**Power feeder for school woodworking machines**

**Who and why**
- A state education authority equips vocational workshops by open tender. Trainees still push timber past spindle moulder cutters by hand.
- It wants a power feeder: a motor-driven head with four rollers, on an adjustable stand bolted to the host machine.

**Work**
- Timber 10 to 100 mm thick, and down to 320 mm long with two rollers always on it once it is under the head.
- Thickness may vary by 15 mm along a board.
- The feeder presses work down on the table, or against a fence within 70 mm of the table.
- Feeds from 5 m/min or slower to 25 m/min or faster. At least six feeds, no step above 1.75 times, four of them chosen without tools.
- Feed force up to 600 N. The rollers then slip.
- It also holds work back when the cutter pulls.

**Setting**
- Reaches 550 mm out from its mounting and draws in by 300 mm.
- Every lock holds the full feed force with at most 200 N by hand.

**Limits**
- 750 mm high over the table, under the dust hood.
- 90 kg complete.

**Fits to**
- Four tapped M12 holes, 20 mm deep, on a 90 mm square in the host's table.
- The host's 400 V, 50 Hz three-phase socket, which its stop button cuts. Motor rating 0.85 kW.
- No restart by itself after a power failure.

**Surroundings**
- Indoors, in fine dust, chips and resin.
- No oil on the work in either position.

**Supply**
- 400 a year.
- Production cost at most EUR 1,100, with tooling written off over two years.
- The tender scores spares: bearings, chains and seals must be sold to published standards.

---

**1. What 600 N asks of the drive and the stand**

The rollers are 110 mm across, so 600 N is 33 N·m at the four together. At the fastest feed, 31 m/min, it is 310 W. Rubber grips dry timber with a friction near 0.9, so 600 N needs about 670 N of pressure. The rollers press the stand away with that force while the feed twists it. Against the fence both forces lie level, so both twist the foot and the elbow.

**2. Eight feeds without electronics**

An inverter would give any feed, but from 4 to 31 m/min it must slow the motor nearly eight times, and the shaft fan with it. It also adds cost and a board to keep out of the dust. I take a pole-changing motor, 1500/3000 rpm, a two-speed gearbox and a pair of change gears.

- The worm gives 30:1, the gearbox 34/17 or 29/22, the change gears 40/25 or 25/40, and the main chains 19/14.
- The feeds are 4.0, 6.0, 8.0, 10.2, 12.1, 15.5, 20.4 and 30.9 m/min at nominal speed. The largest step is 1.52.
- Switch and range lever give four feeds without tools. Swapping the change gears gives the rest.

The hardest case is the fastest ratio. The double sprocket needs 24 N·m at slip, so the worm wheel carries 24 / (0.625 × 1.318) = 29 N·m. With a worm efficiency of 0.61 the motor gives 29 / 30 / 0.61 = 1.6 N·m, against 2.7 on its fast winding. The worm's thrust is 29 / 0.030 = 970 N, taken both ways by a 6205 bearing held between shoulders and circlips.

**3. A motor that is also the swivel**

The motor stands upright on the head, with the worm cut on its shaft. Its lower shield has a 75 mm neck, which a split collar grips, so the head turns about the motor's axis without another bearing. A motor lying along the head would need a separate neck beside it.

**4. Rollers that follow the board on chains of fixed length**

Rollers on vertical slides would slacken their chains as they rise. Instead, two 68 mm arms swing about each of two pivots, and the sprocket that drives them turns on the same axis. The chain centres never change.

- The roller pitches are 133, 143 and 133 mm. Under the head, a piece longer than 276 mm always has two rollers on it.
- Each roller rises 20 mm, between a screw head below and a slot's end above.
- Each spring is of 2.2 mm wire, 15 mm outside, with 13 coils: 81,500 × 2.2⁴ / (8 × 12.8³ × 13) = 8.8 N/mm. Fitted 8.5 mm short, it presses with 74 N, and with 162 N after 10 mm. Four give 650 N.
- At slip each 06B main chain pulls 12 N·m / 21.4 mm = 560 N, and each 05B roller chain 8.25 / 21.8 mm = 380 N.

**5. Oil that stays in on its side**

The worm stage and the range gears run in a closed bath of 0.25 l, with lip seals, O-rings and a gasket, and no breather. The chains and change gears run outside it, behind a side cover and two moulded guards. The range gears stay in mesh. A clutch with six dogs slides 9 mm to lock one of them to the output shaft. Its play is about 3 degrees, so the drive also takes up quickly when the cutter pulls.

**6. A stand that locks by hand**

Column and arm are steel tubes of 55 mm with a bore of 29 mm. Pressure at the rollers bends the column with 670 N × 0.90 m = 603 N·m at full stretch, about 40 MPa. Screws with handwheels set height and reach.

The two swivels are cones of 5 degrees to the axis. Each is drawn by an M10 × 1.25 screw with a sliding bar and a PTFE-faced washer. 200 N at 120 mm is 24 N·m and draws about 21.6 kN. On flat faces of the same mean radius that holds 21.6 kN × 0.15 × 23 mm = 75 N·m. The cone multiplies it by 4.2, to about 310. I estimate that the elbow needs 250 at the fence.

Foot and cross clamp are slit and squeezed by the same kind of screw. At the fence I estimate 510 N·m on the column and 220 on the arm.

**7. Materials and processes for 400 a year**

- Housing, gearbox lid and motor shields: aluminium A356, sand-cast and machined. Iron at the same walls would add about 8 kg × 1.7 = 14 kg to 80 and break the mass limit. Die-casting tools would not pay back in 800 sets.
- Foot, cross clamp, arm head, elbow, collar and brackets: sand-cast iron, machined and painted. They ask for draft, rounded corners and one parting plane.
- Motor frame: extruded 6063, so that the fins need no pattern. They must therefore run parallel to the axis.
- Gears: hobbed. Worm: turned, case-hardened and polished. Pivot sleeves: turned, case-hardened and ground outside and in the liner's seat.
- Switch box, lid and chain guards: injection moulded in plain two-part tools. The box's side holes are drilled.
- Roller cores: cast iron with rubber moulded on.
- Bought: winding set, worm wheel, bearings, bushes, chains, two chain wheels, seals, cam switch, gland, plug and handwheels.

**8. Supply**

A 3 m cable with four cores of 1.5 mm² hangs loose past the swivels and enters the switch box by an M20 gland. Six leads run through the frame to the winding, and the earth goes to a screw in the frame. The plug holds an overload and a no-volt release.

**9. Order of assembly**

1. Press the bushes into housing and lid. Mesh both gear shafts and slide them in together. Close the lid.
2. Fit the range lever, its pin in the clutch's groove.
3. Press the liners into the pivot sleeves and drill them there for grease. Press the sleeves through arms and washers. Put the springs in free, with the arms low, then the stop screws.
4. Slide the endless chains on together with their sprockets. Fit guards, tensioner and change gears.
5. Screw the motor's worm into mesh and bolt the flange.
6. Wire the switch. Fit rollers and cover.
7. Bolt down the foot. Add column, clamp, arm and elbow, then hang the head in its collar.

For service, one captive socket screw frees the cover over the change gears and main chains. It needs a key, as trainees could open a knob on running gears. Two bolts free each roller.

**10. Check against the brief**

- Timber 10 to 100 mm: met. The upright rollers go from the table to 137 mm.
- Length 320 mm: met, 276 mm. Thickness varying by 15 mm: met in travel, 20 mm, but the grip falls at thin places.
- Fence, within 70 mm: met. The treads span 5 to 55 mm.
- Feeds, steps and four without tools: met.
- 600 N: motor torque met. Set 10 mm into the springs, the head grips with 650 × 0.9 = 585 N, so it must go about 10.5 mm in. Slip to be tested there. Pressed to the stops, the tyres could grip with about 900 N. At thin places, 3 mm in, they grip with 4 × 100 × 0.9 = 360 N: missed. Softer springs with more preload must be worked out, and checked for buckling and for room at full rise.
- Holding work back: missed with the power off, else to be tested. Running, the motor holds its speed. At rest the worm holds only if its friction stays above about 0.09; while it runs down, 0.61 efficiency means 0.06. The cutter could throw the board, so the motor needs a spring-applied brake, 29 × 900 / 600 / 30 = 1.45 N·m or more for tyres pressed to the stops.
- Reach: met, 650 mm out and 380 mm of travel.
- Locks at 200 N: missed at the neck, whose two M8 screws need a hexagon key, else to be tested. Elbow, foot and column lock have little in hand. A slip could swing the head into the cutter. Bars held at 180 mm must add half, with screws, washers and cone sockets checked for 32 kN, and the neck needs clamping levers. Whether bars and levers clear hood, arm and cable must be checked.
- Height: met in both working positions, 677 mm to the top of the lift wheel's handle. A head turned on end can stand higher, so tilt or neck needs a stop that keeps it under 750 mm. Mass: met, 80 kg.
- Mounting: met, four M12 × 45 bolts on a 90 mm square go 45 − 28 = 17 mm into the 20 mm holes. Supply and 0.85 kW: met, with a CEE 16 A 400 V plug and a motor of 0.7/0.85 kW. No restart: met by the plug.
- Dust and oil: to be tested on both sides.
- Standard spares: met for ball bearings, chains, lip seals and the wrapped bushes of rollers and pivots, which follow ISO 3547. A bronze pivot bush that also carried the swing arms would be a spare of our own, so the arms turn on hardened steel sleeves and the shafts in bought liners. The sleeves stay ours, as the shafts do. Missed for gaskets and foam seals, which are our own, for the O-rings, whose cords of 2 and 2.5 mm are not in ISO 3601-1, and for the flanged and sintered bushes, the handwheels' thrust washers and the gland's sealing ring, which are named by size only. Sizes from a standard must be chosen for all of these, with their seats; I ask the buyer whether our gaskets and foam may stay.
- Cost: not costed. Sand castings, the pole-changing motor and the stock worm wheel serve it.

Weak spots, of which I accept only the first:

- A lift of 137 mm leaves little room over tall cutters, and 89 mm of the stroke lies too low for the upright rollers. A longer column cures it, at the price of height and mass.
- The motor could put 4.5 × 30 × 2 × 1.6 × 0.6 = 259 N·m on the double sprocket. Keys and chains are sized for the tyres' slip at 24, so a jam inside the drive breaks something. That can end the hold-back too, so it stays open: the drive needs a torque limiter, set above the 24 × 900 / 600 = 36 N·m of tyres pressed to the stops, or parts that bear the motor's peak, about 520.
- Wear of the bronze wheel at the fastest feed is untested. It must be worked out and run on a bench before release.

The model that follows has none of the changes still called for above; all three points hold up release.

1. Make hold-back and locks safe, and stop the head below 750 mm.
2. Even out the grip, and test the worm wheel's wear.
3. Settle spares and cost.

design.py (build123d, millimetres) builds the pieces and their assembly, and ends with product, the parts list, where each made piece names the folder of its shop programs. Part 1 of 4:

FILE: design.py
"""Four-roller power feeder on its stand. In the head, x runs across from cover to rollers
y along it away from the range lever, and z up from the rollers' underside; the motor's axis is x = y = 0."""

import math
from functools import cache

from build123d import *


# ---- Pose
TABLE = 17  # the host's table, over the tips of the foot's bolts
LIFT = 134  # rollers over the table
REACH = 640  # column to elbow
ARM_HEADING = 44  # from +x
NECK_TURN = 9
DRAFT, SAND_DRAFT = 1, 1.5
LEAN = math.tan(math.radians(DRAFT))
PLAY = 0.06  # running fits, off the shaft
TIGHT, BUSH_TIGHT, RING_TIGHT = 0.04, 0.04, 0.012  # press fits, on the shaft; on a bush; under a bearing's ring
DOWEL_TIGHT, SPRING_PIN_TIGHT = 0.03, 0.08  # off a dowel's hole; on a spring pin
END_PLAY, KEY_PLAY = 0.2, 0.04
EDGE, PLATE_EDGE = 0.4, 0.2  # the cut edges that a hand meets are broken, on pieces too large or too thin to tumble
PITCH = {4: 0.7, 5: 0.8, 6: 1, 8: 1.25, 10: 1.5, 12: 1.75, 16: 1.5, 18: 2.5, 20: 1.5}

# ---- Housing
COVER_X, HOOD_X, BACK_X = -93, 124, 62
WALL, WALL_X = 7, (22, 28)  # shell at the parting; faces of the middle wall
BELLY_Z, HOOD_Z, HOOD_LIP_Z = 21.5, 137, 43
SLOPE = 53  # the lever end
KNEE = (-245, 80)
TOP_NEAR_Z, TOP_FAR = 182.5, (241, 171.5)
NOSE = ((341, 72), (352, 48), (333, BELLY_Z))
CHIN = ((-245, 41), (-222, BELLY_Z))
DECK_RISE, DECK_X, BLEND = 3.5, (-60, -48), 3
PAD_Z, PAD_D, PAD_BLEND = 186, 113, 10
BULGE_X, BULGE_D, GEAR_BOSS_D = 31, (68, 74), (34, 28)  # in the hood, round the output shaft and the lay shaft
HUMP_R, HUMP_UP, HUMP_FALL = 39, 3, 25
COVER_T, COVER_RIM, COVER_GAP = 2, 2, 0.5
POST_AT = (47, 67)
POST_D, COVER_SCREW_L, COVER_CLIP, COVER_HOLE = 14, 16, 2.5, 6.6
PLUG_AT, PLUG_Z = (10, -76), 183
TENSIONER_Y, TENSIONER_R, TENSIONER_HUB, TENSIONER_L, TENSIONER_THROW, BOSS_X = 110, 23, 36, 16, 11, -41
TENSIONER_KEY, TENSIONER_KEY_AT = 8, (0, 9)
PLATE_T = 0.5
NAME_PLATE = (138, 63, 117, 64)  # y, z, length, height
CHART = (-50, 93, 136, 128)
COVER_HOLDS = [(180, 63), (-100, 93)]  # the cover is screwed down here for chamfering, and hung for coating; the two plates hide the holes
LABEL = (0, -30, 90, 22)  # on the slope, from the lever's axis

# ---- Gears and chains
MODULE, BACKLASH = 2, 0.12
WHEEL_N, LOW_N, HIGH_N, CHANGE_N = 30, (17, 34), (22, 29), (25, 40)
WORM_D, WORM_Z, WORM_NECK = 20, (92, 130), 14.6
WORM_LEAD = math.pi * MODULE  # one start, to the stock wheel's axial module (DIN 3975, form ZA)
WHEEL_R, WHEEL_OUTSIDE = MODULE * WHEEL_N / 2, 65
LOW_X, HIGH_X, WHEEL_X, CHANGE_X = (-27, -17), (9, 19), (-7, 7), (-83.3, -73.3)
RANGE_GAP, CHANGE_GAP = MODULE * sum(LOW_N) / 2, MODULE * sum(CHANGE_N) / 2
DRIVE = (-35, 88)  # y, z of the double sprocket's stud
OUTPUT_ANGLE = 147
OUTPUT = (DRIVE[0] + CHANGE_GAP * math.cos(math.radians(OUTPUT_ANGLE)), DRIVE[1] + CHANGE_GAP * math.sin(math.radians(OUTPUT_ANGLE)))
LAY_Y = -WORM_D / 2 - WHEEL_R
LAY = (LAY_Y, OUTPUT[1] - math.sqrt(RANGE_GAP**2 - (LAY_Y - OUTPUT[0]) ** 2))
JOURNAL, SEAT, OUTPUT_D, CHANGE_BORE = 17, 20, 25, 22
CHANGE_END, CHANGE_THREAD, CHANGE_SEAT = CHANGE_X[0] - END_PLAY, 6.5, (CHANGE_X[0] - 3, CHANGE_X[1] + 3)
BUSH_FLANGE, GASKET_T, GASKET_FITTED, LID_T = 1.5, 0.6, 0.5, 7
LID_X = LOW_X[0] - END_PLAY - BUSH_FLANGE  # the lid's inner face
BOX_X = LID_X + GASKET_FITTED
THRUST_X = HIGH_X[1] + END_PLAY + BUSH_FLANGE
STUD_X, STUD_THREAD, SEAL_X = LID_X - 12, 11.8, LID_X - 19.5
STUD_D, STUD_COLLAR, STUD_OIL_X = 12, 4, -64
MOUTH = [(*OUTPUT, 38), (*LAY, 35), (8, 86, 10), (8, 138, 10)]
LID_SCREWS = [(-132, 107), (-118, 158), (-22, 157.5), (24, 143), (22, 77), (-64, 71)]
LID_DOWELS = [(-134, 133), (24, 110)]
DOG_N, DOG_R, DOG_W, DOG_ARC, DOG_RAMP, DOG_RIDGE, DOG_L, DOG_BODY, DOG_TRAVEL = 6, 15.9, 3.4, 8, 30, 1, 5.7, 14, 9
POCKET_N, POCKET_W, POCKET_DEPTH, POCKET_LEAD = 12, 4.2, 4.5, 0.8
DOG_X = (LOW_X[1] + HIGH_X[0] - DOG_TRAVEL) / 2  # engaged in the low range
MAIN_CHAIN = dict(pitch=9.525, roller=6.35, inner=5.72, wide=12.2, pin=13.5, high=8.26, tooth=5.3)  # ISO 606 06B
SHORT_CHAIN = dict(pitch=8, roller=5, inner=3, wide=7.2, pin=8.6, high=7.1, tooth=2.8)  # ISO 606 05B
DRIVE_N, PIVOT_N, ROLLER_N = 14, 19, 17
MAIN_X, SHORT_X = (-64.75, -49.25), (54, 63.9)  # the planes of the chains, which are riveted endless

# ---- Range lever
LEVER_UP, LEVER_SINK = 113.5, 1
FLANGE_D, FLANGE_T, FLANGE_TOP, FLANGE_SCREWS = 56, 3, 7, 22.5
DRUM_D, DRUM_Z, STEM_D = 34, (-56, -29), 12
CRANK, CRANK_PIN, CRANK_PIN_L, CRANK_HOLE = 12.5, 6, 40, 14
CRANK_ANGLE = math.degrees(math.asin(-DOG_X / CRANK))
LEVER_SWING = CRANK_ANGLE + math.degrees(math.asin((DOG_X + DOG_TRAVEL) / CRANK))
HUB_D, HUB_Z, HUB_PIN_Z = 31, (FLANGE_TOP + END_PLAY, 24), 17
DETENT_R, DETENT_ANGLE, STOP_ANGLE, BALL_D, DIMPLE_D = 10.8, 135, 45, 5, 3.5
ROD_RISE, ROD_Z, ROD_D, ROD_SEAT, ROD_L, ROD_IN, ROD_THREAD = 15, 13, 10, 14.5, 24, 6.8, 16

# ---- Rollers and suspension
ROLLER_D, ROLLER_X, CORE_D, CORE_BORE, WEB_X = 110, (70, 120), 76, 69, (92, 100)
ROLLER_HOLES, SPINDLE_D, CORE_X = 22, 28, (69.7, 120.3)
PIVOTS = [(-96, 70), (180, 70)]
ARM_L, ARM_DROP, ARM_END_R, ROLLER_TRAVEL = 68, 15, 15, 20
ARM_Y = math.sqrt(ARM_L**2 - ARM_DROP**2)
DROOP = math.degrees(math.asin(ARM_DROP / ARM_L))
ARM_SWING = DROOP + math.degrees(math.asin((ROLLER_TRAVEL - ARM_DROP) / ARM_L))
PAD_X, ARM_X, KNUCKLE, KNUCKLE_R, RELIEF_D = 32, (33.2, 47.6), 5, 22, 50
RACE_D, RACE_T, COLLAR_T = 47, 1, 2.5  # hardened thrust washers AS 3047
ARM_T, SPRING_X = ARM_X[1] - ARM_X[0], sum(ARM_X) / 2
RELIEF = (ARM_T - RACE_T - PLAY) / 2 - KNUCKLE
PIVOT_FACE, THRUST_FACE = ARM_X[0] + RELIEF - RACE_T - PLAY, ARM_X[1] - RELIEF + PLAY / 2  # knuckles and washers run between these, which take the roller's overhang
PIVOT_BORE, PIVOT_TIGHT, PIVOT_PLAY, TRUNNION_D, PIVOT_SLEEVE_X = 24, 0.06, 0.08, 30, (14, 49.8)
LINER_D, LINER_L = 19, 20
LINER_X = PIVOT_SLEEVE_X[1] - LINER_L - 0.5
AXLE_D, AXLE_SEAT, AXLE_TAIL, SPINDLE_X = 15, 16, 12, (49.8, WEB_X[1])
AXLE_END, AXLE_GREASE = SPINDLE_X[1] + 4.5, sum(SPINDLE_X) / 2
SLOT_W, SLOT_X, SLOT_DROP, GEAR_BOSS_X = 12.6, 26.5, 36, 34
STOP_ALONG, STOP_HEAD = 37, 13  # the screw that an arm rests on
SPRING_OD, SPRING_WIRE, SPRING_COILS, SPRING_FREE, SPRING_Z = 15, 2.2, 13, 68.5, (70, 130)
GUARD_R, GUARD_T, GUARD_X, GUARD_WEB_X, GUARD_NOTCH = 34, 2, (PAD_X, 67.7), 70.7, (50, 62)
GUARD_EAR = (108, -20)  # from the pivot

# ---- Motor
NECK_D, NECK_FLANGE_D, NECK_BOLTS, BOLT_SEAT_Z, NECK_Z = 75, 112, 47, 191, (198, 232)
NECK_STEP_D, NECK_STEP_Z = 109, 194
SPIGOT_D, SPIGOT_Z, SPIGOT_GROOVE = 60, 180, (56.8, 181.3, 184)
FRAME_Z, FRAME_R, FIN_R, FINS = (254, 378), 62.5, 75, (7, 19, 31, 43)
STATOR_D, STATOR_BORE, STACK_Z = 116, 70, (284, 359)
TIE_R, LUG_R, LUG_W = 66.3, 76.1, 18
BOX_PAD_Y, BOX_PAD_W, BOX_PAD_Z = -70.5, 62, (266, 344)
RATING_X, RATING_Z, RATING_PLATE = 72, 324, (40, 68)
RIVETS = [(y, z) for y in (-17, 17) for z in (-30, 30)]
LOW_BEARING_Z, TOP_BEARING_Z, SHAFT_TOP, FAN_SEAT, SEAL_LAND = 192, 388, 430, 16.09, 24.96  # the lower bearing lies in the flange, under the collar's squeeze
TOP_LUG_Z, TOP_LUG_CORNER = 397, 8.5
COWL_R, COWL_Z, COWL_SHOULDER, COWL_TOP_R, COWL_T, COWL_SCREW_Z = 77.5, (377, 457), 436, 56, 1.2, 391
GRILLE_D, GRILLE_RINGS = 8, [(12, 6), (23, 12), (34, 18), (45, 24)]

# ---- Switch box, in its own frame: z out from the motor
BOX_W, BOX_H, BOX_Z, BOX_WALL, BOX_LID, BOX_DRAFT = 75, 109, (8, 37), 2.5, 32, 0.5
BOX_SIDE, BOX_SKIRT, BOX_RIM_Z, LID_SEAL_T, LID_SEAL_FITTED, LID_WELL = 3.5, 1.5, 61, 2, 1.4, 4.5  # the base reaches up inside the lid, to a seal
BOX_MID_Z, BOX_GASKET_T, BOX_GAP, BOX_NECK, BOX_NECK_Y = 309.5, 2, 1.6, (60, 78), -4.5
BOX_SCREWS = [(x, BOX_NECK_Y + y) for x in (-22, 22) for y in (-28, 28)]
BOX_WINDOW = (32, 68)
LID_CORNERS = [(x, y) for x in (-32, 32) for y in (-49, 49)]
LEAD_HOLE, EARTH_SCREW, STATOR_PIN = (9, 279), (-9, 282), (-10, 326)  # x, z on the frame
LEAD_HOLE_D, CABLE_D, PLUG_H = 10, 8.5, 30
SWITCH_Z, SWITCH_HOLES, GLAND_Z = 35, 36, 33
ENTRY_PADS = [(1, 22.5, 58), (-1, 15, 48)]  # side, half width and top of the walls that carry switch and gland
SWITCH_SEAL_T, SWITCH_SEAL_FITTED, GLAND_SEAL_T, GLAND_SEAL_FITTED = 1.5, 1, 1, 0.85
SWITCH_GRIP, GLAND_GRIP = SWITCH_SEAL_FITTED + BOX_SIDE + 0.2, GLAND_SEAL_FITTED + BOX_SIDE + 0.15  # seal, wall and its draft

# ---- Swivels
COLLAR_R, COLLAR_Z, SPLIT, EAR_X, EAR_SCREW, CAP_SEAT = 53, (205, 232), 0.75, 77, 65, -30
TILT_X, ELBOW_Y, TILT_Z, ARM_Z = 62, 126, 236, 329
CONE_D, CONE_TIP, CONE_L, CONE_GAP, CONE_THREAD = 48.85, 43.25, 32, 3, 28
COLLAR_FACE, ELBOW_TAIL, ELBOW_TOP, DOME_TOP, BARREL_D = 85, 35, 40, 28, 64
ELBOW_FACET, ELBOW_FACET_TURN = 28, 48
T_STEM_D, T_STEM_L, T_BAR_Z, T_BAR_D, T_BAR_L, T_KNOB_D = 19, 47, 33, 10, 155, 11.5
T_LONG, T_SHORT = 66, 48
T_THREAD, T_PITCH, T_CLEAR, T_RELIEF_D, T_RELIEF_L = 10, 1.25, 11, 8.2, 3  # M10 x 1.25
T_WASHER_D, T_WASHER_T, T_SEAT_D = 20, 1.5, 20.5  # sunk flush under each stem
# A T-screw's thread is greased (friction 0.10) and its stem turns on a PTFE-faced washer (0.05): 100 N on the bar, slid through, is 12 N m and draws 11 kN.
# A cone that was drawn hard is freed by a knock on its slackened screw.

# ---- Stand
TUBE_D, TUBE_PLAY, CORED_D = 55, 0.04, 50
TUBE_STOCK, TUBE_WALL = 57, 14  # the tube as bought; it is turned true and ground outside
TUBE_INSIDE = TUBE_STOCK - 2 * TUBE_WALL
ARM_TUBE, ARM_HEAD_L, ARM_HEAD_SCREW = (48, 708), 135, (104, -42)
COLUMN_Z, COLUMN_KEYWAY, KEY_Z, ARM_KEYWAY, KEY_X = (28, 535), (154, 545), -78, (194, 586), -70
KEYWAY_W, KEYWAY_FLOOR, KEY_SCREW_TOP = 8.55, 21.5, 38
OFFSET, SLEEVE_X, SLEEVE_Z = 62, (-135, 40), (-94, 51)  # the cross clamp
SCREW_GAP, LIFT_ANGLE, LEAD_D, LEAD_JOURNAL = 56, 161, 18, 14
LIFT_SCREW = (SCREW_GAP * math.cos(math.radians(LIFT_ANGLE)), SCREW_GAP * math.sin(math.radians(LIFT_ANGLE)))
LIFT_SCREW_L, REACH_SCREW_L, THRUST_COLLAR, LEAD_FLOAT = 303, 427, 8, 0.5
LIFT_NUT_Z, REACH_NUT_X = (-25, 10), (-25, 15)
ARM_LOCK, COLUMN_LOCK, FOOT_LOCK, LUG = (-110, 17), (55, 14), (78, 119), 24
CLAMP_NIPPLE = (0, -39, 24)  # sunk, so that the column's T-bar passes it
BRACKET_T, BRACKET_BOSS, BRACKET_SOCKET = 24, 38, 18
FOOT_W, FOOT_T, FOOT_H, FOOT_BOLTS, FOOT_BAND = 120, 28, 146, 90, (103, 135)
SLIT, SAW_R, SLIT_END_D, CROSS_CUT, CROSS_CUT_X = 3, 62.5, 9, 1.6, -84
CAST_R, CAST_EDGE = 8, 2.5  # the castings' corners and edges
WHEEL_PIN_Z = BRACKET_BOSS + 2 + 10

CUT, KEEP = Mode.SUBTRACT, Mode.INTERSECT
UP = (Align.CENTER, Align.CENTER, Align.MIN)
DOWN = (Align.CENTER, Align.CENTER, Align.MAX)


# ---- Sketches and features that many pieces share
def polar(r, angle, centre=(0, 0)):
    return (centre[0] + r * math.cos(math.radians(angle)), centre[1] + r * math.sin(math.radians(angle)))


def bearing_of(a, b):
    return math.degrees(math.atan2(b[1] - a[1], b[0] - a[0]))


def across(x):
    """The plane across the head at x; a sketch on it is in y and z."""
    return Plane.YZ.offset(x)


def along(y):
    """The plane at y; a sketch on it is in x and z, and it faces -y."""
    return Plane.XZ.offset(-y)


def level(z):
    return Plane.XY.offset(z)


def facing(point, way):
    return Plane(origin=point, z_dir=way).location


def outline(points, plane=Plane.XY):
    """A polygon. A third number rounds that corner, or chamfers it if it is negative."""
    with BuildSketch(plane) as sketch:
        Polygon(*[p[:2] for p in points], align=None)
        for p in points:
            if len(p) > 2 and p[2]:
                corner = sketch.vertices().sort_by_distance(p[:2])[0]
                fillet(corner, p[2]) if p[2] > 0 else chamfer(corner, -p[2])
    return sketch.sketch


def half(points):
    """The half section (r, z) of a round piece."""
    return outline(points, Plane.XZ)


def stepped(ends, *steps, bore=0, lead=0.5):
    """The half section of a shaft: each step is (diameter, z where it ends); its outer corners are chamfered."""
    points, z = [(bore / 2, ends, -lead if bore else 0)], ends
    sizes = [0, *(d for d, _ in steps), 0]
    for k, (d, to) in enumerate(steps):
        edge = [-lead if d - other > 2.2 * lead + (bore if not other else 0) and to - z > 2.5 * lead and d - other > 2.4 else 0 for other in (sizes[k], sizes[k + 2])]
        points += [(d / 2, z, edge[0]), (d / 2, to, edge[1])]
        z = to
    return half([*points, (bore / 2, z, -lead if bore else 0)])


def belt(circles, plane=Plane.XY, grow=0):
    """The outline that a belt takes round circles (x, y, r), listed anticlockwise."""
    circles = [(x, y, r + grow) for x, y, r in circles]
    ways = [bearing_of(a, b) - math.degrees(math.acos((a[2] - b[2]) / math.dist(a[:2], b[:2]))) for a, b in zip(circles, circles[1:] + circles[:1])]
    with BuildSketch(plane) as sketch:
        with BuildLine():
            for k, c in enumerate(circles):
                after, wrap = circles[(k + 1) % len(circles)], (ways[k] - ways[k - 1]) % 360
                ThreePointArc(*[polar(c[2], ways[k - 1] + wrap * f, c) for f in (0, 0.5, 1)])
                Line(polar(c[2], ways[k], c), polar(after[2], ways[k], after))
        make_face()
    return sketch.sketch


def discs(centres, d, plane=Plane.XY):
    with BuildSketch(plane) as sketch:
        with Locations(*centres):
            Circle(d / 2)
    return sketch.sketch


def block(x0, x1, y0, y1, corner=0, plane=Plane.XY):
    return outline([(x0, y0, corner), (x1, y0, corner), (x1, y1, corner), (x0, y1, corner)], plane)


def arc_slot(r, start, span, width, plane=Plane.XY, centre=(0, 0)):
    with BuildSketch(plane) as sketch:
        with BuildLine(mode=Mode.PRIVATE) as path:
            CenterArc(centre, r, start, span)
        SlotArc(path.edge(), width)
    return sketch.sketch


def hexagon(flats, plane=Plane.XY, turn=0, corner=0):
    with BuildSketch(plane) as sketch:
        RegularPolygon(flats / 2, 6, major_radius=False, rotation=turn)
        if corner:
            fillet(sketch.vertices(), corner)
    return sketch.sketch


def cast_block(sketch, high, edge):
    """A drafted block of a casting, up or down from its sketch, with its far edges rounded."""
    with BuildPart() as part:
        extrude(sketch, high, taper=SAND_DRAFT)
        fillet(part.edges().group_by(Axis.Z)[-1 if high > 0 else 0], edge)
    return part.part


def hole(d, depth, lead=0, over=2):
    """A drilled or bored hole down from z = 0."""
    with BuildPart() as tool:
        mouth = [(d / 2, -lead), (d / 2 + lead, 0)] if lead else []
        revolve(half([(0, -depth), (d / 2, -depth), *mouth, (d / 2 + lead, over), (0, over)]), Axis.Z)
    return tool.part


def tapped(d, depth, over=2, pitch=None):
    """A blind tapped hole down from z = 0, with its pilot."""
    pitch = pitch or PITCH[d]
    r, floor = (d - pitch) / 2, depth + 2 * pitch
    with BuildPart() as tool:
        revolve(half([(0, -floor - r * math.tan(math.radians(20))), (r, -floor), (r, -depth), (d / 2, -depth), (d / 2, over), (0, over)]), Axis.Z)
    return tool.part


def key_seat(z0, z1, floor, width=6):
    """An end-milled seat for a DIN 6885 key, on the +x side of a shaft along z."""
    with BuildSketch(across(floor)) as sketch:
        with Locations((0, (z0 + z1) / 2)):
            SlotOverall(z1 - z0, width, rotation=90)
    return sketch.sketch


def keyway(top, z, width=6):
    return block(0, top, -(width + KEY_PLAY) / 2, (width + KEY_PLAY) / 2, plane=level(z))


def gear_teeth(n, z, module=MODULE, backlash=BACKLASH):
    """Involute teeth of 20 degrees, one of them on +x."""
    pitch = module * n / 2
    base, tip, root = pitch * math.cos(math.radians(20)), pitch + MODULE, pitch - 1.25 * MODULE
    involute = lambda r: math.tan(a := math.acos(min(base / r, 1))) - a
    side = lambda r: math.degrees(math.pi / 2 / n - backlash / 2 / pitch + involute(pitch) - involute(r))
    form = max(base, root + 0.42 * MODULE)
    foot = 180 / n - math.degrees(0.07 * MODULE / pitch)
    bend = (root + 0.24 * (form - root) + 0.02, side(form) + (foot - side(form)) * 0.3)
    flank = [(root, foot), bend, (form, side(form)), ((form + tip) / 2 - 0.3, side((form + tip) / 2 - 0.3)), (tip, side(tip))]
    points = [*(polar(r, -a) for r, a in flank), (tip, 0), *(polar(r, a) for r, a in flank[::-1])]
    with BuildLine(mode=Mode.PRIVATE) as tooth:
        for k in range(0, 10, 2):
            ThreePointArc(*points[k : k + 3])
        Line(points[-1], polar(root, 360 / n - foot))
    with BuildSketch(level(z)) as sketch:
        add(Face(Wire([edge.rotate(Axis.Z, 360 * k / n) for k in range(n) for edge in tooth.edges()])))
    return sketch.sketch


def sprocket_r(n, chain):
    return chain["pitch"] / 2 / math.sin(math.pi / n)


def sprocket_tip(n, chain):
    return round(sprocket_r(n, chain) + 0.3 * chain["roller"], 1)


def tooth_gaps(n, chain, z, turn=0):
    """The gaps of an ISO 606 sprocket, one of them on +x."""
    r, seat, opening = sprocket_r(n, chain), chain["roller"] / 2 + 0.12, 65 - 45 / n
    edge = polar(seat, 180 - opening, (r, 0))
    out = polar(0.62 * chain["roller"], 90 - opening, edge)
    with BuildSketch() as gap:
        with BuildLine():
            ThreePointArc(edge, (r - seat, 0), (edge[0], -edge[1]))
            Polyline((edge[0], -edge[1]), (out[0], -out[1]), (out[0] + 1, 0), out, edge)
        make_face()
    with BuildSketch(level(z)) as sketch:
        with PolarLocations(0, n, start_angle=turn):
            add(gap.sketch)
    return sketch.sketch


def tooth_ring(n, chain, z, hub):
    """The corners of a sprocket's blank in a half section, on a hub of that radius."""
    t, tip = chain["tooth"] / 2, sprocket_tip(n, chain)
    return [(hub, z - t), (tip, z - t, -0.5), (tip, z + t, -0.5), (hub, z + t)]


# ---- How the wheels stand to each other
def meshed(a, n, turn, b, m):
    way = bearing_of(a, b)
    return way + 180 + 180 / m + (way - turn) * n / m


def chain_run(a, n, b, m, chain):
    """The two directions in which a chain leaves its sprockets, and its free length."""
    step, gap = sprocket_r(n, chain) - sprocket_r(m, chain), math.dist(a, b)
    spread = math.degrees(math.acos(step / gap))
    return bearing_of(a, b) - spread, bearing_of(a, b) + spread, math.sqrt(gap**2 - step**2)


def chained(a, n, turn, b, m, chain):
    leave, _, run = chain_run(a, n, b, m, chain)
    return leave - ((leave - turn) * n / 360 + run / chain["pitch"]) * 360 / m


OUTPUT_TURN = bearing_of(OUTPUT, LAY)
LAY_TURN = OUTPUT_TURN + 180
DRIVE_TURN = meshed(OUTPUT, CHANGE_N[0], OUTPUT_TURN, DRIVE, CHANGE_N[1])
WORM_TURN = 270 - 360 * (LAY[1] + WHEEL_R * math.radians(LAY_TURN % (360 / WHEEL_N)) - WORM_Z[0]) / WORM_LEAD
NEAR_TURN, FAR_TURN = (chained(DRIVE, DRIVE_N, DRIVE_TURN, p, PIVOT_N, MAIN_CHAIN) for p in PIVOTS)
PIVOT_TURNS = [NEAR_TURN, min((NEAR_TURN + k * 360 / ROLLER_N for k in range(ROLLER_N)), key=lambda a: abs(math.remainder(a - FAR_TURN, 360 / PIVOT_N)))]
ARM_WAYS = [180 + DROOP, -DROOP]
ROW_SHIFT = ARM_WAYS[1] - ARM_WAYS[0]
SHORT_TURN = NEAR_TURN - ARM_WAYS[0]
SPINDLE_TURN = chained((0, 0), ROLLER_N, SHORT_TURN, (ARM_L, 0), ROLLER_N, SHORT_CHAIN)
ARMS = [(pivot, side) for pivot in PIVOTS for side in (0, 1)]
AXLES = [polar(ARM_L, ARM_WAYS[side], pivot) for pivot, side in ARMS]
ARM_EDGE = -DROOP - math.degrees(math.acos((KNUCKLE_R - ARM_END_R) / ARM_L))  # the way that an arm's underside faces
ARM_STOP = polar(STOP_ALONG, ARM_EDGE + 90, polar(KNUCKLE_R + STOP_HEAD / 2, ARM_EDGE))
ARM_STOPS = [(y + (2 * side - 1) * ARM_STOP[0], z + ARM_STOP[1]) for (y, z), side in ARMS]
GUARD_SCREWS = [(y + (2 * side - 1) * GUARD_EAR[0], z + GUARD_EAR[1]) for (y, z), side in ARMS]
CHAIN_TOP = chain_run(DRIVE, DRIVE_N, PIVOTS[1], PIVOT_N, MAIN_CHAIN)[1]
CHAIN_BACK = polar(sprocket_r(DRIVE_N, MAIN_CHAIN) + MAIN_CHAIN["high"] / 2 + TENSIONER_R + 0.1, CHAIN_TOP, DRIVE)
TENSIONER = (TENSIONER_Y, CHAIN_BACK[1] + (TENSIONER_Y - CHAIN_BACK[0]) * math.tan(math.radians(CHAIN_TOP - 90)))
TENSIONER_BOLT = (TENSIONER_Y, TENSIONER[1] - TENSIONER_THROW)
MOTOR_BOLTS = [polar(NECK_BOLTS, 45 + 90 * k) for k in range(4)]  # all outside the oil bath
SLOPE_UP, SLOPE_OUT = Vector(0, *polar(1, SLOPE)), Vector(0, *polar(1, SLOPE + 90))
LEVER = Plane(origin=Vector(0, *KNEE) + SLOPE_UP * LEVER_UP - SLOPE_OUT * LEVER_SINK, x_dir=(1, 0, 0), z_dir=SLOPE_OUT)
ROD = Location((0, 0, ROD_Z), (90 - ROD_RISE, 0, 0)) * Pos(0, 0, ROD_SEAT)  # on the lever's hub
CRANK_TIP = DRUM_Z[0] + CRANK_HOLE - CRANK_PIN_L  # pressed home, the pin stands 3 deep in the clutch's groove


# ---- Housing
def side_outline(x, inset=0, rise=0, out=0):
    """The housing seen from the side, so far inside its parting line; the deck rises, and the lever end stands out."""
    top = polar((TOP_NEAR_Z + rise - KNEE[1]) / math.sin(math.radians(SLOPE)), SLOPE, KNEE)
    points = [(*CHIN[0], 9), (*CHIN[1], 9), (*NOSE[2], 16), (*NOSE[1], 26), (*NOSE[0], 26), (TOP_FAR[0] - rise, TOP_FAR[1] + rise, 30), (top[0] - out, top[1], 6), (KNEE[0], KNEE[1] + out * math.tan(math.radians(SLOPE)), 9)]
    moved = []
    for a, b, c in zip(points[-1:] + points[:-1], points, points[1:] + points[:1]):
        turn = (bearing_of(b, c) - bearing_of(a, b)) % 360
        moved.append((*polar(inset / math.cos(math.radians(turn / 2)), bearing_of(a, b) + 90 + turn / 2, b), max(b[2] - inset, 3.5)))
    return outline(moved, across(x))


def over_hood(inset=0):
    """The step behind the motor, seen from the lever end."""
    return outline([(BACK_X - inset, HOOD_Z + (HOOD_X - BACK_X) * LEAN, 5), (HOOD_X + 10, HOOD_Z - 10 * LEAN), (HOOD_X + 10, 215), (BACK_X - 9 - inset, 215)], along(400))


@cache
def housing_skin():
    with BuildPart() as skin:
        loft([side_outline(x, abs(x) * LEAN, rise, 4) for x, rise in ((COVER_X, 0), (DECK_X[0], 0), (DECK_X[1], DECK_RISE), (0, DECK_RISE))], ruled=True)
        extrude(side_outline(0, 0, DECK_RISE, 4), HOOD_X, dir=(1, 0, 0), taper=DRAFT)
        extrude(discs([(0, HUMP_UP)], 2 * HUMP_R, LEVER.offset(3)), 75, dir=(0, *polar(1, -HUMP_FALL)))
        slope = Plane(origin=Vector(0, *KNEE) - SLOPE_UP * 20, x_dir=(-1, 0, 0), z_dir=SLOPE_UP)
        extrude(outline([(0, 0), (130, -130 * LEAN), (130, 20), (-130, 20), (-130, -130 * LEAN)], slope), 220, mode=CUT)
        extrude(over_hood(), 700, mode=CUT)
        back, rim = skin.faces().filter_by(GeomType.PLANE).filter_by(lambda face: face.normal_at().X > 0.9).sort_by(Axis.X)
        fillet([*back.edges().sort_by(Axis.Z)[1:], *rim.edges()], BLEND)
        revolve(half([(0, 172), (PAD_D / 2, 172), (PAD_D / 2, PAD_Z), (0, PAD_Z)]), Axis.Z)
        with BuildPart():  # the blend round the motor's pad
            revolve(half([(50, 174), (PAD_D / 2 + 14, 174), (PAD_D / 2 + 14, 175.5), (PAD_D / 2 + 2.5, 178.5, PAD_BLEND), (PAD_D / 2 - 0.5, PAD_Z - 0.5), (50, PAD_Z - 0.5)]), Axis.Z)
            extrude(over_hood(BLEND), 700, mode=CUT)
    return skin.part


def lid_outline(x):
    with BuildSketch(across(x)) as sketch:
        add(belt(MOUTH, grow=6.5))
        for p in LID_SCREWS + LID_DOWELS:
            add(belt([(*p, 7.5), (*polar(16, bearing_of(p, min(MOUTH, key=lambda c: math.dist(p, c[:2]) - c[2])), p), 20)]))
        add(discs(PIVOTS[:1], 22), mode=CUT)
    return sketch.sketch


@cache
def housing_inside():
    with BuildPart() as room:
        extrude(side_outline(COVER_X - 5, WALL), WALL_X[0] - COVER_X + 5)
        with BuildPart():
            extrude(side_outline(WALL_X[0], WALL), BACK_X - 13 - WALL_X[0])
            split(bisect_by=level(HOOD_Z))
    return room.part


@cache
def chain_room():
    """What the cover hides."""
    with BuildPart() as room:
        add(housing_inside())
        extrude(lid_outline(BOX_X), WALL_X[1] - BOX_X, mode=CUT)  # the gearbox ends at the middle wall; the room over the hood runs on behind it, dry
        extrude(block(OUTPUT[0] - 40, 24.5, 135, 200, plane=across(WALL_X[1])), BOX_X + 4 - WALL_X[1], mode=CUT)
        extrude(discs(PIVOTS, 36, across(BOX_X)), 60, mode=CUT)
        extrude(discs([POST_AT, TENSIONER_BOLT], 20, across(BOSS_X)), 70, taper=-DRAFT, mode=CUT)
        extrude(discs([(0, 0)], 54, LEVER), -70, mode=CUT)
    return room.part


@cache
def gear_room():
    """The oil bath. It is filled for life with 0.25 l of ISO VG 320, in which worm and wheel dip upright, on either side and at any slant between.
    It has no breather, as the head is used on its side too."""
    with BuildPart() as room:
        extrude(belt(MOUTH, across(WALL_X[0])), BOX_X - 5 - WALL_X[0])
        extrude(block(OUTPUT[0] - 15, 18, 138, 200, plane=across(WALL_X[0])), BOX_X + 10 - WALL_X[0])
        add(housing_inside(), mode=KEEP)
        extrude(discs([OUTPUT, LAY], 30, across(THRUST_X)), WALL_X[1] - THRUST_X, mode=CUT)
        extrude(belt([(*LID_SCREWS[2], 7), (LID_SCREWS[2][0], PAD_Z, 7)], across(BOX_X)), 19, mode=CUT)  # a boss that keeps this screw out of the oil
    return room.part


def stop_slot(k, width, x):
    """Its top is the arm's upper stop. It runs on below the lower one, so that the spring can go in at its free length."""
    pivot, side = ARMS[k]
    rise, fall = ARM_SWING - DROOP - math.degrees((SLOT_W - AXLE_TAIL) / 2 / ARM_L), math.degrees(math.asin(SLOT_DROP / ARM_L))
    return arc_slot(ARM_L, -fall if side else 180 - rise, rise + fall, width, across(x), pivot)


def wall_pads(x):
    """The milled pads in the hood: round the slots, under the stop screws and under the guards' ears"""
    with BuildSketch(across(x)) as sketch:
        add([across(0).to_local_coords(stop_slot(k, 22, 0)) for k in range(len(ARMS))])
        add(discs(ARM_STOPS, 17))
        add(discs(GUARD_SCREWS, 14))
    return sketch.sketch


@cache
def hood_room():
    with BuildPart() as room:
        extrude(side_outline(WALL_X[1], WALL), HOOD_X + 5 - WALL_X[1])
        split(bisect_by=level(HOOD_Z - 5), keep=Keep.BOTTOM)
        extrude(outline([(-260, 10), (365, 10), (365, HOOD_LIP_Z + 9), (200, HOOD_LIP_Z + 9), (-200, HOOD_LIP_Z), (-260, HOOD_LIP_Z)], across(WALL_X[1])), HOOD_X + 5 - WALL_X[1])
        for shaft, bulge, boss in zip((OUTPUT, LAY), BULGE_D, GEAR_BOSS_D):  # the gearbox's back, and the bosses over its bushes
            extrude(discs([shaft], bulge, across(BULGE_X)), -5, taper=-15, mode=CUT)
            extrude(discs([shaft], boss, across(GEAR_BOSS_X)), -5, taper=-15, mode=CUT)
        extrude(discs(PIVOTS, RACE_D, across(PIVOT_FACE)), -10, mode=CUT)
        extrude(wall_pads(PAD_X), -10, mode=CUT)
        with Locations(*[(SPRING_X, y, SPRING_Z[1]) for y, _ in AXLES]):  # spring seats
            Cylinder(10, 5, align=UP, mode=CUT)
            Cone(4, 4.8, 5, align=DOWN, mode=CUT)
    return room.part


def cover_side():
    """The housing's outline where the cover is let in."""
    return housing_skin().faces().filter_by(Plane.YZ).sort_by(Axis.X)[0]


def cover_outline(x, gap=0):
    return side_outline(x, COVER_RIM - COVER_X * LEAN + gap)


def lever_seat(plane=Plane.XY):
    with BuildSketch(plane) as sketch:
        Circle(FLANGE_D / 2 + 1)
        with Locations(LABEL[:2]):
            RectangleRounded(LABEL[2] + 3, LABEL[3] + 3, 3.5)
    return sketch.sketch


@cache
def make_housing():
    with BuildPart() as housing:
        add(housing_skin())
        add([chain_room(), gear_room(), hood_room()], mode=CUT)
        extrude(cover_outline(COVER_X + COVER_T), -5, mode=CUT)
        rim, pad = housing.faces().filter_by(Plane.YZ).sort_by(Axis.X)[0], housing.faces().filter_by(Plane.XY).sort_by(Axis.Z)[-1]
        chamfer([*rim.inner_wires()[0].edges(), *pad.edges()], EDGE)
        with BuildPart(mode=CUT):  # the rim's outer edge
            extrude(block(-260, 365, 10, 200, plane=across(COVER_X)), 1)
            extrude(offset(cover_side(), -EDGE, kind=Kind.INTERSECTION, mode=Mode.PRIVATE), 1, dir=(1, 0, 0), taper=-45, mode=CUT)
        extrude(lever_seat(LEVER), 5, mode=CUT)
        with Locations(LEVER.location):
            add(hole(DRUM_D, 80), mode=CUT)
            with Locations((-FLANGE_SCREWS, 0), (FLANGE_SCREWS, 0)):
                add(tapped(4, 11), mode=CUT)
        with Locations((0, 0, PAD_Z)):
            add([hole(SPIGOT_D, PAD_Z - SPIGOT_Z + 0.5, 0.5), hole(32, 25)], mode=CUT)
            with Locations(*MOTOR_BOLTS):
                add(hole(8, 17), mode=CUT)  # tapped through
        with Locations((*PLUG_AT, PLUG_Z)):
            add([hole(26, 0, over=15), hole(16, 14)], mode=CUT)  # M16 x 1.5 for the oil plug
        extrude(discs([OUTPUT, LAY], SEAT, across(THRUST_X)), 9, mode=CUT)
        extrude(discs(PIVOTS, PIVOT_BORE, across(BOX_X)), PIVOT_FACE - BOX_X, mode=CUT)
        for k in range(len(ARMS)):
            extrude(stop_slot(k, SLOT_W, SLOT_X), 6, mode=CUT)
        extrude(discs([LAY], 30, across(PAD_X)), 5, mode=CUT)  # room for the second spring
        for points, d in ((ARM_STOPS, 8), (GUARD_SCREWS, 5)):
            extrude(discs(points, d, across(WALL_X[0])), PAD_X - WALL_X[0], mode=CUT)  # tapped through
        with Locations(*[facing((BOX_X, *p), (-1, 0, 0)) for p in LID_SCREWS]):
            add(tapped(6, 13), mode=CUT)
        with Locations(*[facing((BOX_X, *p), (-1, 0, 0)) for p in LID_DOWELS]):
            add(hole(6 - DOWEL_TIGHT, 8.5), mode=CUT)
        with Locations(*[facing((BOSS_X, *p), (-1, 0, 0)) for p in (POST_AT, TENSIONER_BOLT)]):
            add(tapped(8, 18), mode=CUT)
    return housing.part


def make_side_cover():
    with BuildPart() as cover:
        extrude(cover_outline(0, COVER_GAP), COVER_T)
        chamfer([edge for face in cover.faces().filter_by(Plane.YZ) for edge in face.edges()], EDGE)
        extrude(discs([POST_AT, *COVER_HOLDS], COVER_HOLE, across(0)), COVER_T, mode=CUT)
    return cover.part


def make_cover_post():
    """From the boss to the cover, between the runs of the long chain."""
    length = BOSS_X - COVER_X - COVER_T
    with BuildPart() as post:
        revolve(stepped(-14, (8, -2.5), (6.2, 0), (11.5, 1.2), (8, 17), (POST_D, length)), Axis.Z)
        with Locations((0, 0, length)):
            add([hole(10, 2), tapped(6, COVER_SCREW_L + 1)], mode=CUT)  # room for the screw's clip, and its thread
        for side in (-1, 1):
            extrude(block(-8, 8, 5.5 * side, 8 * side, plane=level(19)), 12, mode=CUT)  # spanner flats
    return post.part


def plate_outline(length, height):
    return block(-length / 2, length / 2, -height / 2, height / 2, 1)


def plate(sketch):
    """Its back is z = 0."""
    with BuildPart() as part:
        extrude(sketch, PLATE_T)
        chamfer(part.edges().group_by(Axis.Z)[-1], PLATE_EDGE)
    return part.part


def make_name_plate():
    return plate(plate_outline(*NAME_PLATE[2:]))


def make_speed_chart():
    return plate(plate_outline(*CHART[2:]))


def make_rating_plate():
    with BuildPart() as part:
        add(plate(plate_outline(*RATING_PLATE)))
        extrude(discs(RIVETS, 2.3), PLATE_T, mode=CUT)
    return part.part


def make_range_label():
    with BuildSketch() as label:
        with Locations(LABEL[:2]):
            add(plate_outline(*LABEL[2:]))
        Circle(FLANGE_D / 2 + 0.5, mode=CUT)
    return plate(label.sketch)


# ---- Gearbox. A shaft's z is the head's x.
@cache
def lid_casting():
    """The lid's z is the head's x; its face is the parting."""
    with BuildPart() as lid:
        with BuildSketch(level(LID_X)) as rim:
            add(across(0).to_local_coords(lid_outline(0)))
        extrude(amount=-LID_T, taper=SAND_DRAFT)
        extrude(belt([(*LAY, 16), (*DRIVE, 14)], level(LID_X)), STUD_X - LID_X, taper=3)
        extrude(discs([OUTPUT], 52, level(LID_X)), SEAL_X - LID_X, taper=3)
        for end in ((14, 136), (14, 90), (-44, 144)):
            extrude(belt([(*LAY, 3), (*end, 3)], level(LID_X)), -LID_T - 4, taper=3)  # ribs
    return lid.part


def make_gearbox_lid():
    with BuildPart() as lid:
        add(lid_casting())
        extrude(discs([LAY], SEAT, level(LID_X)), -9, mode=CUT)
        extrude(discs([OUTPUT], 28, level(LID_X)), -30, mode=CUT)
        extrude(discs([OUTPUT], 40, level(SEAL_X)), 7.5, mode=CUT)
        extrude(discs([DRIVE], 10, level(LID_X)), -30, mode=CUT)  # tapped through
        extrude(discs(LID_SCREWS, 6.6, level(LID_X)), -30, mode=CUT)
        extrude(discs(LID_DOWELS, 6.05, level(LID_X)), -30, mode=CUT)
    return lid.part


def make_lid_gasket():
    with BuildPart() as gasket:
        with BuildSketch():
            add(across(0).to_local_coords(lid_outline(0)))
            add([belt(MOUTH), discs(LID_SCREWS + LID_DOWELS, 6.6)], mode=CUT)
        extrude(amount=GASKET_T)
    return gasket.part


def worm_groove():
    """One turn of the groove, from z = 0."""
    flank, tip, root = math.tan(math.radians(20)), WORM_D / 2 + MODULE + 0.3, WORM_D / 2 - 1.25 * MODULE
    side = lambda r: WORM_LEAD / 4 + 0.06 + (r - WORM_D / 2) * flank
    with BuildPart() as groove:
        sweep(half([(root, -side(root)), (tip, -side(tip)), (tip, side(tip)), (root, side(root))]), Edge.make_helix(WORM_LEAD, WORM_LEAD, WORM_D / 2), is_frenet=True)
    return groove.part


def worm_shaft_blank():
    clip = LOW_BEARING_Z - 1.3
    low, rotor, top, fan = (25 + RING_TIGHT) / 2, (28 + TIGHT) / 2, (17 + RING_TIGHT) / 2, FAN_SEAT / 2
    with BuildPart() as shaft:
        revolve(half([(0, WORM_Z[0]), (WORM_D / 2 + MODULE, WORM_Z[0], -2), (WORM_D / 2 + MODULE, WORM_Z[1]), (WORM_NECK / 2, WORM_Z[1]), (WORM_NECK / 2, WORM_Z[1] + 14), (11.25, WORM_Z[1] + 24), (SEAL_LAND / 2, WORM_Z[1] + 30),
                      (SEAL_LAND / 2, clip), (11.95, clip), (11.95, LOW_BEARING_Z), (low, LOW_BEARING_Z), (low, LOW_BEARING_Z + 15), (15.5, LOW_BEARING_Z + 15, -0.5), (15.5, STACK_Z[0]), (rotor, STACK_Z[0]), (rotor, STACK_Z[1] + 5, -1),
                      (11, STACK_Z[1] + 5), (11, TOP_BEARING_Z), (top, TOP_BEARING_Z), (top, TOP_BEARING_Z + 13), (fan, TOP_BEARING_Z + 15), (fan, SHAFT_TOP, -1), (0, SHAFT_TOP)]), Axis.Z)
    return shaft.part


def make_worm_shaft():
    """The worm's flanks are turned, case-hardened and polished, not ground"""
    groove = worm_groove()
    with BuildPart() as shaft:
        add(worm_shaft_blank())
        for k in range(-1, 7):
            add(Pos(0, 0, WORM_Z[0] + k * WORM_LEAD) * groove, mode=CUT)
    return shaft.part


def wheel_gap(x):
    """The gap that the worm's thread rolls out of its wheel, at x from the middle plane."""
    flank, axis, tip = math.tan(math.radians(20)), WHEEL_R + WORM_D / 2, math.sqrt((WORM_D / 2 + 1.25 * MODULE) ** 2 - x**2)
    thread = lambda u, side: WORM_LEAD * math.atan2(x, u) / 2 / math.pi + side * (WORM_LEAD / 4 + 0.03 - (math.hypot(x, u) - WORM_D / 2) * flank)

    def touch(u, side):
        y = (WORM_D / 2 - u) * 0.01 / (thread(u + 0.01, side) - thread(u, side))
        return polar(math.hypot(axis - u, y), math.degrees(math.atan2(y, axis - u) - (y - thread(u, side)) / WHEEL_R))

    flanks = [[touch(tip + (WORM_D / 2 - 1.3 * MODULE - tip) * k / 4, side) for k in range(5)] for side in (-1, 1)]
    roots = [polar(axis - tip - 0.2, math.degrees(thread(tip, side) / WHEEL_R)) for side in (-1, 1)]
    with BuildSketch(level(x)) as sketch:
        with BuildLine():
            Spline(*flanks[0])
            Line(flanks[0][-1], flanks[1][-1])
            Spline(*flanks[1][::-1])
            Polyline(flanks[1][0], *roots[::-1], flanks[0][0])
        make_face()
    return sketch.sketch


def make_worm_wheel():
    """A stock wheel, throated and cut with the worm's own hob, so that the teeth bear along lines."""
    (z0, z1), axis = WHEEL_X, WHEEL_R + WORM_D / 2
    gap = loft([wheel_gap((z1 + 0.2) * k / 2) for k in range(-2, 3)], mode=Mode.PRIVATE)
    with BuildPart() as wheel:
        revolve(half([(SEAT / 2, z0, -0.5), (WHEEL_OUTSIDE / 2, z0, -0.5), (WHEEL_OUTSIDE / 2, z1, -0.5), (17, z1), (17, HIGH_X[0]), (SEAT / 2, HIGH_X[0], -0.5)]), Axis.Z)
        Torus(axis, WORM_D / 2 - MODULE, mode=CUT)
        with PolarLocations(0, WHEEL_N, start_angle=180 / WHEEL_N):
            add(gap, mode=CUT)
        extrude(keyway(12.8, -10), 25, mode=CUT)
    return wheel.part


def make_lay_shaft():
    with BuildPart() as shaft:
        revolve(stepped(LOW_X[0] - 9.5, (JOURNAL - PLAY, LOW_X[0]), (27, WHEEL_X[0]), (SEAT - 0.02, HIGH_X[1] - 0.1), (JOURNAL - PLAY, HIGH_X[1] + 9.5)), Axis.Z)
        extrude(gear_teeth(LOW_N[0], LOW_X[0]), LOW_X[1] - LOW_X[0])
        extrude(key_seat(-4, 18, 6.5), 6, mode=CUT)
    return shaft.part


def keyed_gear(n, width, bore, top):
    with BuildPart() as gear:
        extrude(gear_teeth(n, 0), width)
        revolve(half([(0, 0), (bore / 2 + 0.5, 0), (bore / 2, 0.5), (bore / 2, width - 0.5), (bore / 2 + 0.5, width), (0, width)]), Axis.Z, mode=CUT)
        extrude(keyway(top, 0), width, mode=CUT)
    return gear.part


def make_high_pinion():
    return keyed_gear(HIGH_N[0], HIGH_X[1] - HIGH_X[0], SEAT, 12.8)


def make_small_change_gear():
    return keyed_gear(CHANGE_N[0], CHANGE_X[1] - CHANGE_X[0], CHANGE_BORE, 12.7)


def make_large_change_gear():
    return keyed_gear(CHANGE_N[1], CHANGE_X[1] - CHANGE_X[0], CHANGE_BORE, 12.7)


DOG_ANGLES = [360 * (k + 0.5) / DOG_N for k in range(DOG_N)]  # the keyway lies between two


def pocket_angles(n):
    """On a gear of n teeth, which stands half a tooth round from the clutch."""
    return [DOG_ANGLES[0] - 180 / n + 360 * k / POCKET_N for k in range(POCKET_N)]


def dogs(z, angles=DOG_ANGLES, width=DOG_W):
    with BuildSketch(level(z)) as sketch:
        add([arc_slot(DOG_R, angle - DOG_ARC / 2, DOG_ARC, width) for angle in angles])
    return sketch.sketch


def pocket_ends(n):
    return [polar(DOG_R, angle + side * DOG_ARC / 2) for angle in pocket_angles(n) for side in (-1, 1)]


def loose_gear(n, bore, face):
    """It runs free until the dogs enter the pockets in its face. They then have 3 degrees of play, which is 1.3 of timber, or 3.3 with the change gears swapped;
    so the motor, while it runs, holds the work back as well as it pushes it."""
    width, way = LOW_X[1] - LOW_X[0] - 0.1, 2 * face - 1
    with BuildPart() as gear:
        extrude(gear_teeth(n, 0), width)
        revolve(half([(0, 0), (bore / 2 + 0.3, 0), (bore / 2, 0.3), (bore / 2, width - 0.3), (bore / 2 + 0.3, width), (0, width)]), Axis.Z, mode=CUT)
        extrude(dogs(face * width, pocket_angles(n), POCKET_W), -way * POCKET_DEPTH, mode=CUT)
        with Locations(*[facing((*p, face * width), (0, 0, way)) for p in pocket_ends(n)]):
            Cone(0, POCKET_W / 2 + POCKET_LEAD, POCKET_W / 2 + POCKET_LEAD, align=DOWN, mode=CUT)
    return gear.part


def make_low_gear():
    return loose_gear(LOW_N[1], OUTPUT_D, 1)


def make_high_gear():
    return loose_gear(HIGH_N[1], JOURNAL, 0)

def make_dog_clutch():
    """Each dog ends in a short ridge, whose ramps turn it off the web between two pockets: at rest it goes in nine times in ten."""
    end, groove, fall = DOG_BODY / 2, CRANK_PIN / 2 + 0.1, 4 * math.tan(math.radians(DOG_RAMP))
    tip, near, far = end + DOG_L, DOG_R - DOG_RIDGE / 2, DOG_R + DOG_RIDGE / 2
    roof = outline([(0, -tip), (4, fall - tip), (4, tip - fall), (0, tip), (-4, tip - fall), (-4, fall - tip)], across(DOG_R))
    with BuildPart() as clutch:
        extrude(dogs(0), tip, both=True)
        add(Part([extrude(roof, DOG_W, both=True, mode=Mode.PRIVATE).rotate(Axis.Z, angle).solid() for angle in DOG_ANGLES]), mode=KEEP)
        for side in (-1, 1):  # the turned bevels that shorten the ridges
            revolve(half([(near - 4, side * (tip - fall)), (near, side * tip), (near - 4, side * tip)]), Axis.Z, mode=CUT)
            revolve(half([(far + 4, side * (tip - fall)), (far, side * tip), (far + 4, side * tip)]), Axis.Z, mode=CUT)
        extrude(discs([(0, 0)], 40), end, both=True, mode=CUT)
        revolve(half([(SEAT / 2, -end, -0.5), (18, -end), (18, -groove), (14.4, -groove), (14.4, groove), (18, groove), (18, end), (SEAT / 2, end, -0.5)]), Axis.Z)
        extrude(keyway(12.8, -end), DOG_BODY, mode=CUT)
    return clutch.part


def make_output_shaft():
    with BuildPart() as shaft:
        revolve(stepped(CHANGE_END - CHANGE_THREAD, (8, CHANGE_END - 2), (6.2, CHANGE_END), (CHANGE_BORE - 0.03, CHANGE_X[1]), (OUTPUT_D - PLAY, LOW_X[1]), (27.2, LOW_X[1] + 1.2), (SEAT - PLAY, HIGH_X[0]), (JOURNAL - PLAY, HIGH_X[1] + 9.5)), Axis.Z)
        extrude(key_seat(-14, 6, 6.5), 6, mode=CUT)
        extrude(key_seat(*CHANGE_SEAT, 8.5), 6, mode=CUT)
    return shaft.part


def make_drive_stud():
    """Hardened and ground. Its sintered bushes hold their own oil, and take more through the hole in its end."""
    end = CHANGE_END - CHANGE_THREAD
    with BuildPart() as stud:
        revolve(stepped(end, (8, CHANGE_END - 2), (6.2, CHANGE_END), (STUD_D - 0.04, STUD_X - STUD_COLLAR), (22, STUD_X), (7.8, STUD_X + 2.3), (10, STUD_X + STUD_THREAD)), Axis.Z)
        for side in (-1, 1):
            extrude(block(-12, 12, 9.5 * side, 13 * side, plane=level(STUD_X)), -STUD_COLLAR, mode=CUT)  # spanner flats
        extrude(discs([(0, 0)], 2.5, level(end)), STUD_OIL_X + 1.5 - end, mode=CUT)
        extrude(discs([(0, STUD_OIL_X)], 2, across(0)), STUD_D, mode=CUT)
    return stud.part


def make_drive_sprocket():
    with BuildPart() as sprocket:
        revolve(half([(7, CHANGE_X[0], -0.5), (CHANGE_BORE / 2 - 0.015, CHANGE_X[0], -0.5), (CHANGE_BORE / 2 - 0.015, CHANGE_X[1]), (14.5, CHANGE_X[1]), *tooth_ring(DRIVE_N, MAIN_CHAIN, MAIN_X[0], 14.5), *tooth_ring(DRIVE_N, MAIN_CHAIN, MAIN_X[1], 14.5),
                      (14.5, STUD_X - STUD_COLLAR - END_PLAY), (7, STUD_X - STUD_COLLAR - END_PLAY, -0.5)]), Axis.Z)
        extrude(tooth_gaps(DRIVE_N, MAIN_CHAIN, CHANGE_X[1]), 30, mode=CUT)
        extrude(key_seat(*CHANGE_SEAT, 8.5), 8, mode=CUT)
    return sprocket.part


def make_chain_tensioner():
    """An eccentric hub, turned by a hexagon key: half a turn on its bolt presses the ring 22 into the long chain, and takes up 5 of slack."""
    with BuildPart() as hub:
        revolve(stepped(0, (TENSIONER_HUB - 0.3, TENSIONER_L - 1.5), (TENSIONER_HUB + 5, TENSIONER_L)), Axis.Z)
        extrude(discs([(0, -TENSIONER_THROW)], 8.5), TENSIONER_L, mode=CUT)
        extrude(Pos(TENSIONER_KEY_AT) * hexagon(TENSIONER_KEY + 0.1), TENSIONER_L, mode=CUT)
    return hub.part


def make_tensioner_ring():
    """It runs loose between the hub's flange and the washer."""
    with BuildPart() as part:
        revolve(stepped(0, (2 * TENSIONER_R, TENSIONER_L - 1.5 - 2 * END_PLAY), bore=TENSIONER_HUB), Axis.Z)
    return part.part


# ---- Range lever. Its z points out of the slope, its y up the slope.
def make_lever_shaft():
    ring = DRUM_Z[1] - 4
    with BuildPart() as shaft:
        revolve(stepped(DRUM_Z[0], (DRUM_D - 0.1, ring - 3.3), (DRUM_D - 4, ring), (DRUM_D - 0.1, DRUM_Z[1]), (STEM_D - PLAY, HUB_Z[1] - 3)), Axis.Z)
        extrude(discs([polar(CRANK, 90 + CRANK_ANGLE)], CRANK_PIN - DOWEL_TIGHT, level(DRUM_Z[0])), CRANK_HOLE, mode=CUT)
        extrude(discs([(0, HUB_PIN_Z)], 4, across(0)), 10, both=True, mode=CUT)
    return shaft.part


def stop_groove(z):
    short = math.degrees(0.25 / DETENT_R)
    return arc_slot(DETENT_R, STOP_ANGLE - LEVER_SWING + short, LEVER_SWING - 2 * short, 4.5, level(z))


def make_lever_flange():
    with BuildPart() as flange:
        revolve(stepped(DRUM_Z[1] + END_PLAY, (DRUM_D - 0.05, 0), (FLANGE_D, FLANGE_T), (35, FLANGE_TOP), bore=STEM_D), Axis.Z)
        with Locations((-FLANGE_SCREWS, 0, FLANGE_T), (FLANGE_SCREWS, 0, FLANGE_T)):
            add(hole(4.5, FLANGE_T, 2.25), mode=CUT)  # countersunk for ISO 10642 M4
        extrude(discs([polar(DETENT_R, DETENT_ANGLE - a) for a in (0, LEVER_SWING)], DIMPLE_D, level(FLANGE_TOP)), -2, mode=CUT)
        extrude(stop_groove(FLANGE_TOP), -4, mode=CUT)
    return flange.part


def make_lever_hub():
    with BuildPart() as hub:
        revolve(half([(STEM_D / 2, HUB_Z[0], -0.5), (HUB_D / 2, HUB_Z[0], -0.5), (HUB_D / 2, HUB_Z[1], -2), (0, HUB_Z[1]), (0, HUB_Z[1] - 2.5), (STEM_D / 2, HUB_Z[1] - 2.5)]), Axis.Z)
        extrude(discs([(0, HUB_PIN_Z)], 4, across(0)), 20, both=True, mode=CUT)
        extrude(discs([polar(DETENT_R, DETENT_ANGLE)], BALL_D + 0.2, level(HUB_Z[0])), 14, mode=CUT)
        extrude(discs([polar(DETENT_R, STOP_ANGLE)], 4 - DOWEL_TIGHT, level(HUB_Z[0])), 8, mode=CUT)
        with Locations(ROD):
            add([hole(ROD_D + 1, 0, over=6), hole(ROD_D, 11.6)], mode=CUT)  # reamed through into the bore
    return hub.part


def make_lever_rod():
    with BuildPart() as rod:
        revolve(stepped(-ROD_IN, (ROD_D + TIGHT, ROD_L), (6.2, ROD_L + 2), (8, ROD_L + ROD_THREAD)), Axis.Z)
    return rod.part


# ---- Suspension and rollers. A round piece's z is the head's x.
def make_pivot_sleeve():
    """Case-hardened. The arms turn on it, and the shaft in its liner."""
    (z0, z1), seat, trunnion, back = PIVOT_SLEEVE_X, (PIVOT_BORE + PIVOT_TIGHT) / 2, (TRUNNION_D - PLAY) / 2, THRUST_FACE + COLLAR_T
    free = JOURNAL / 2 + 0.2  # clear of the shaft, whose shoulder runs on this end
    with BuildPart() as sleeve:
        revolve(half([(free, z0, -0.3), (seat, z0, -0.5), (seat, PIVOT_FACE), (trunnion, PIVOT_FACE, -0.3), (trunnion, THRUST_FACE), (KNUCKLE_R, THRUST_FACE, -0.3), (KNUCKLE_R, back, -0.3), (16.5, back), (16.5, z1, -0.3),
                      (LINER_D / 2, z1, -0.5), (LINER_D / 2, LINER_X), (free, LINER_X)]), Axis.Z)
        extrude(discs([(0, SPRING_X)], 3, along(0)), -20, mode=CUT)  # grease to the knuckles
    return sleeve.part


PIVOT_SPROCKET_X = (PIVOT_SLEEVE_X[1] + END_PLAY, 66.5)


def make_pivot_shaft():
    clip = PIVOT_SPROCKET_X[1] + 0.05
    with BuildPart() as shaft:
        revolve(stepped(-72, (SEAT - 0.04, PIVOT_SLEEVE_X[0] - END_PLAY), (JOURNAL - PIVOT_PLAY, clip), (16.2, clip + 1.1), (JOURNAL - PIVOT_PLAY, 69.5)), Axis.Z)
        extrude(key_seat(-68, -46, 6.5), 6, mode=CUT)
        extrude(key_seat(PIVOT_SPROCKET_X[0] + 0.5, PIVOT_SPROCKET_X[0] + 14.5, 5.5, 5), 6, mode=CUT)
        with Locations((0, 0, 69.5)):
            add([hole(6, 8), hole(5, 42)], mode=CUT)  # M6 for the nipple, and the grease way
        extrude(discs([(0, SPRING_X)], 3, across(0)), 10, mode=CUT)
    return shaft.part


def make_pivot_sprocket():
    z0, z1 = PIVOT_SPROCKET_X
    with BuildPart() as sprocket:
        revolve(half([(JOURNAL / 2, z0, -0.5), (14, z0), *tooth_ring(ROLLER_N, SHORT_CHAIN, SHORT_X[0], 14), *tooth_ring(ROLLER_N, SHORT_CHAIN, SHORT_X[1], 14), (14, z1), (JOURNAL / 2, z1, -0.5)]), Axis.Z)
        for z, turn in zip(SHORT_X, (0, ROW_SHIFT)):
            extrude(tooth_gaps(ROLLER_N, SHORT_CHAIN, z, turn), 2, both=True, mode=CUT)
        extrude(keyway(10.8, z0, 5), z1 - z0, mode=CUT)
    return sprocket.part


ARM_AXLE = (ARM_Y, -ARM_DROP)


def arm_outline(z=0):
    with BuildSketch(level(z)) as sketch:
        add(belt([(0, 0, KNUCKLE_R), (*ARM_AXLE, ARM_END_R)]))
        add(block(ARM_Y - 15, ARM_Y + 11, -ARM_DROP, 5, 3))
        add(outline([(ARM_Y - 15, 0, 7), (ARM_Y + 20, 0), (ARM_Y + 20, 30), (ARM_Y - 60, 30)]), mode=CUT)  # the spring's seat
    return sketch.sketch


def make_swing_arm():
    """Turned over, it is its own partner on the pivot."""
    with BuildPart() as arm:
        extrude(arm_outline(), ARM_T)
        extrude(discs([(0, 0)], RELIEF_D), RELIEF, mode=CUT)
        extrude(discs([(0, 0)], RELIEF_D, level(RELIEF + KNUCKLE)), ARM_T, mode=CUT)
        extrude(discs([(0, 0)], TRUNNION_D), ARM_T, mode=CUT)
        extrude(discs([ARM_AXLE], AXLE_SEAT), ARM_T, mode=CUT)
        with Locations(facing((ARM_Y, 0, ARM_T / 2), (0, 1, 0))):
            add(hole(6, 10), mode=CUT)  # tapped through into the axle's seat
    return arm.part
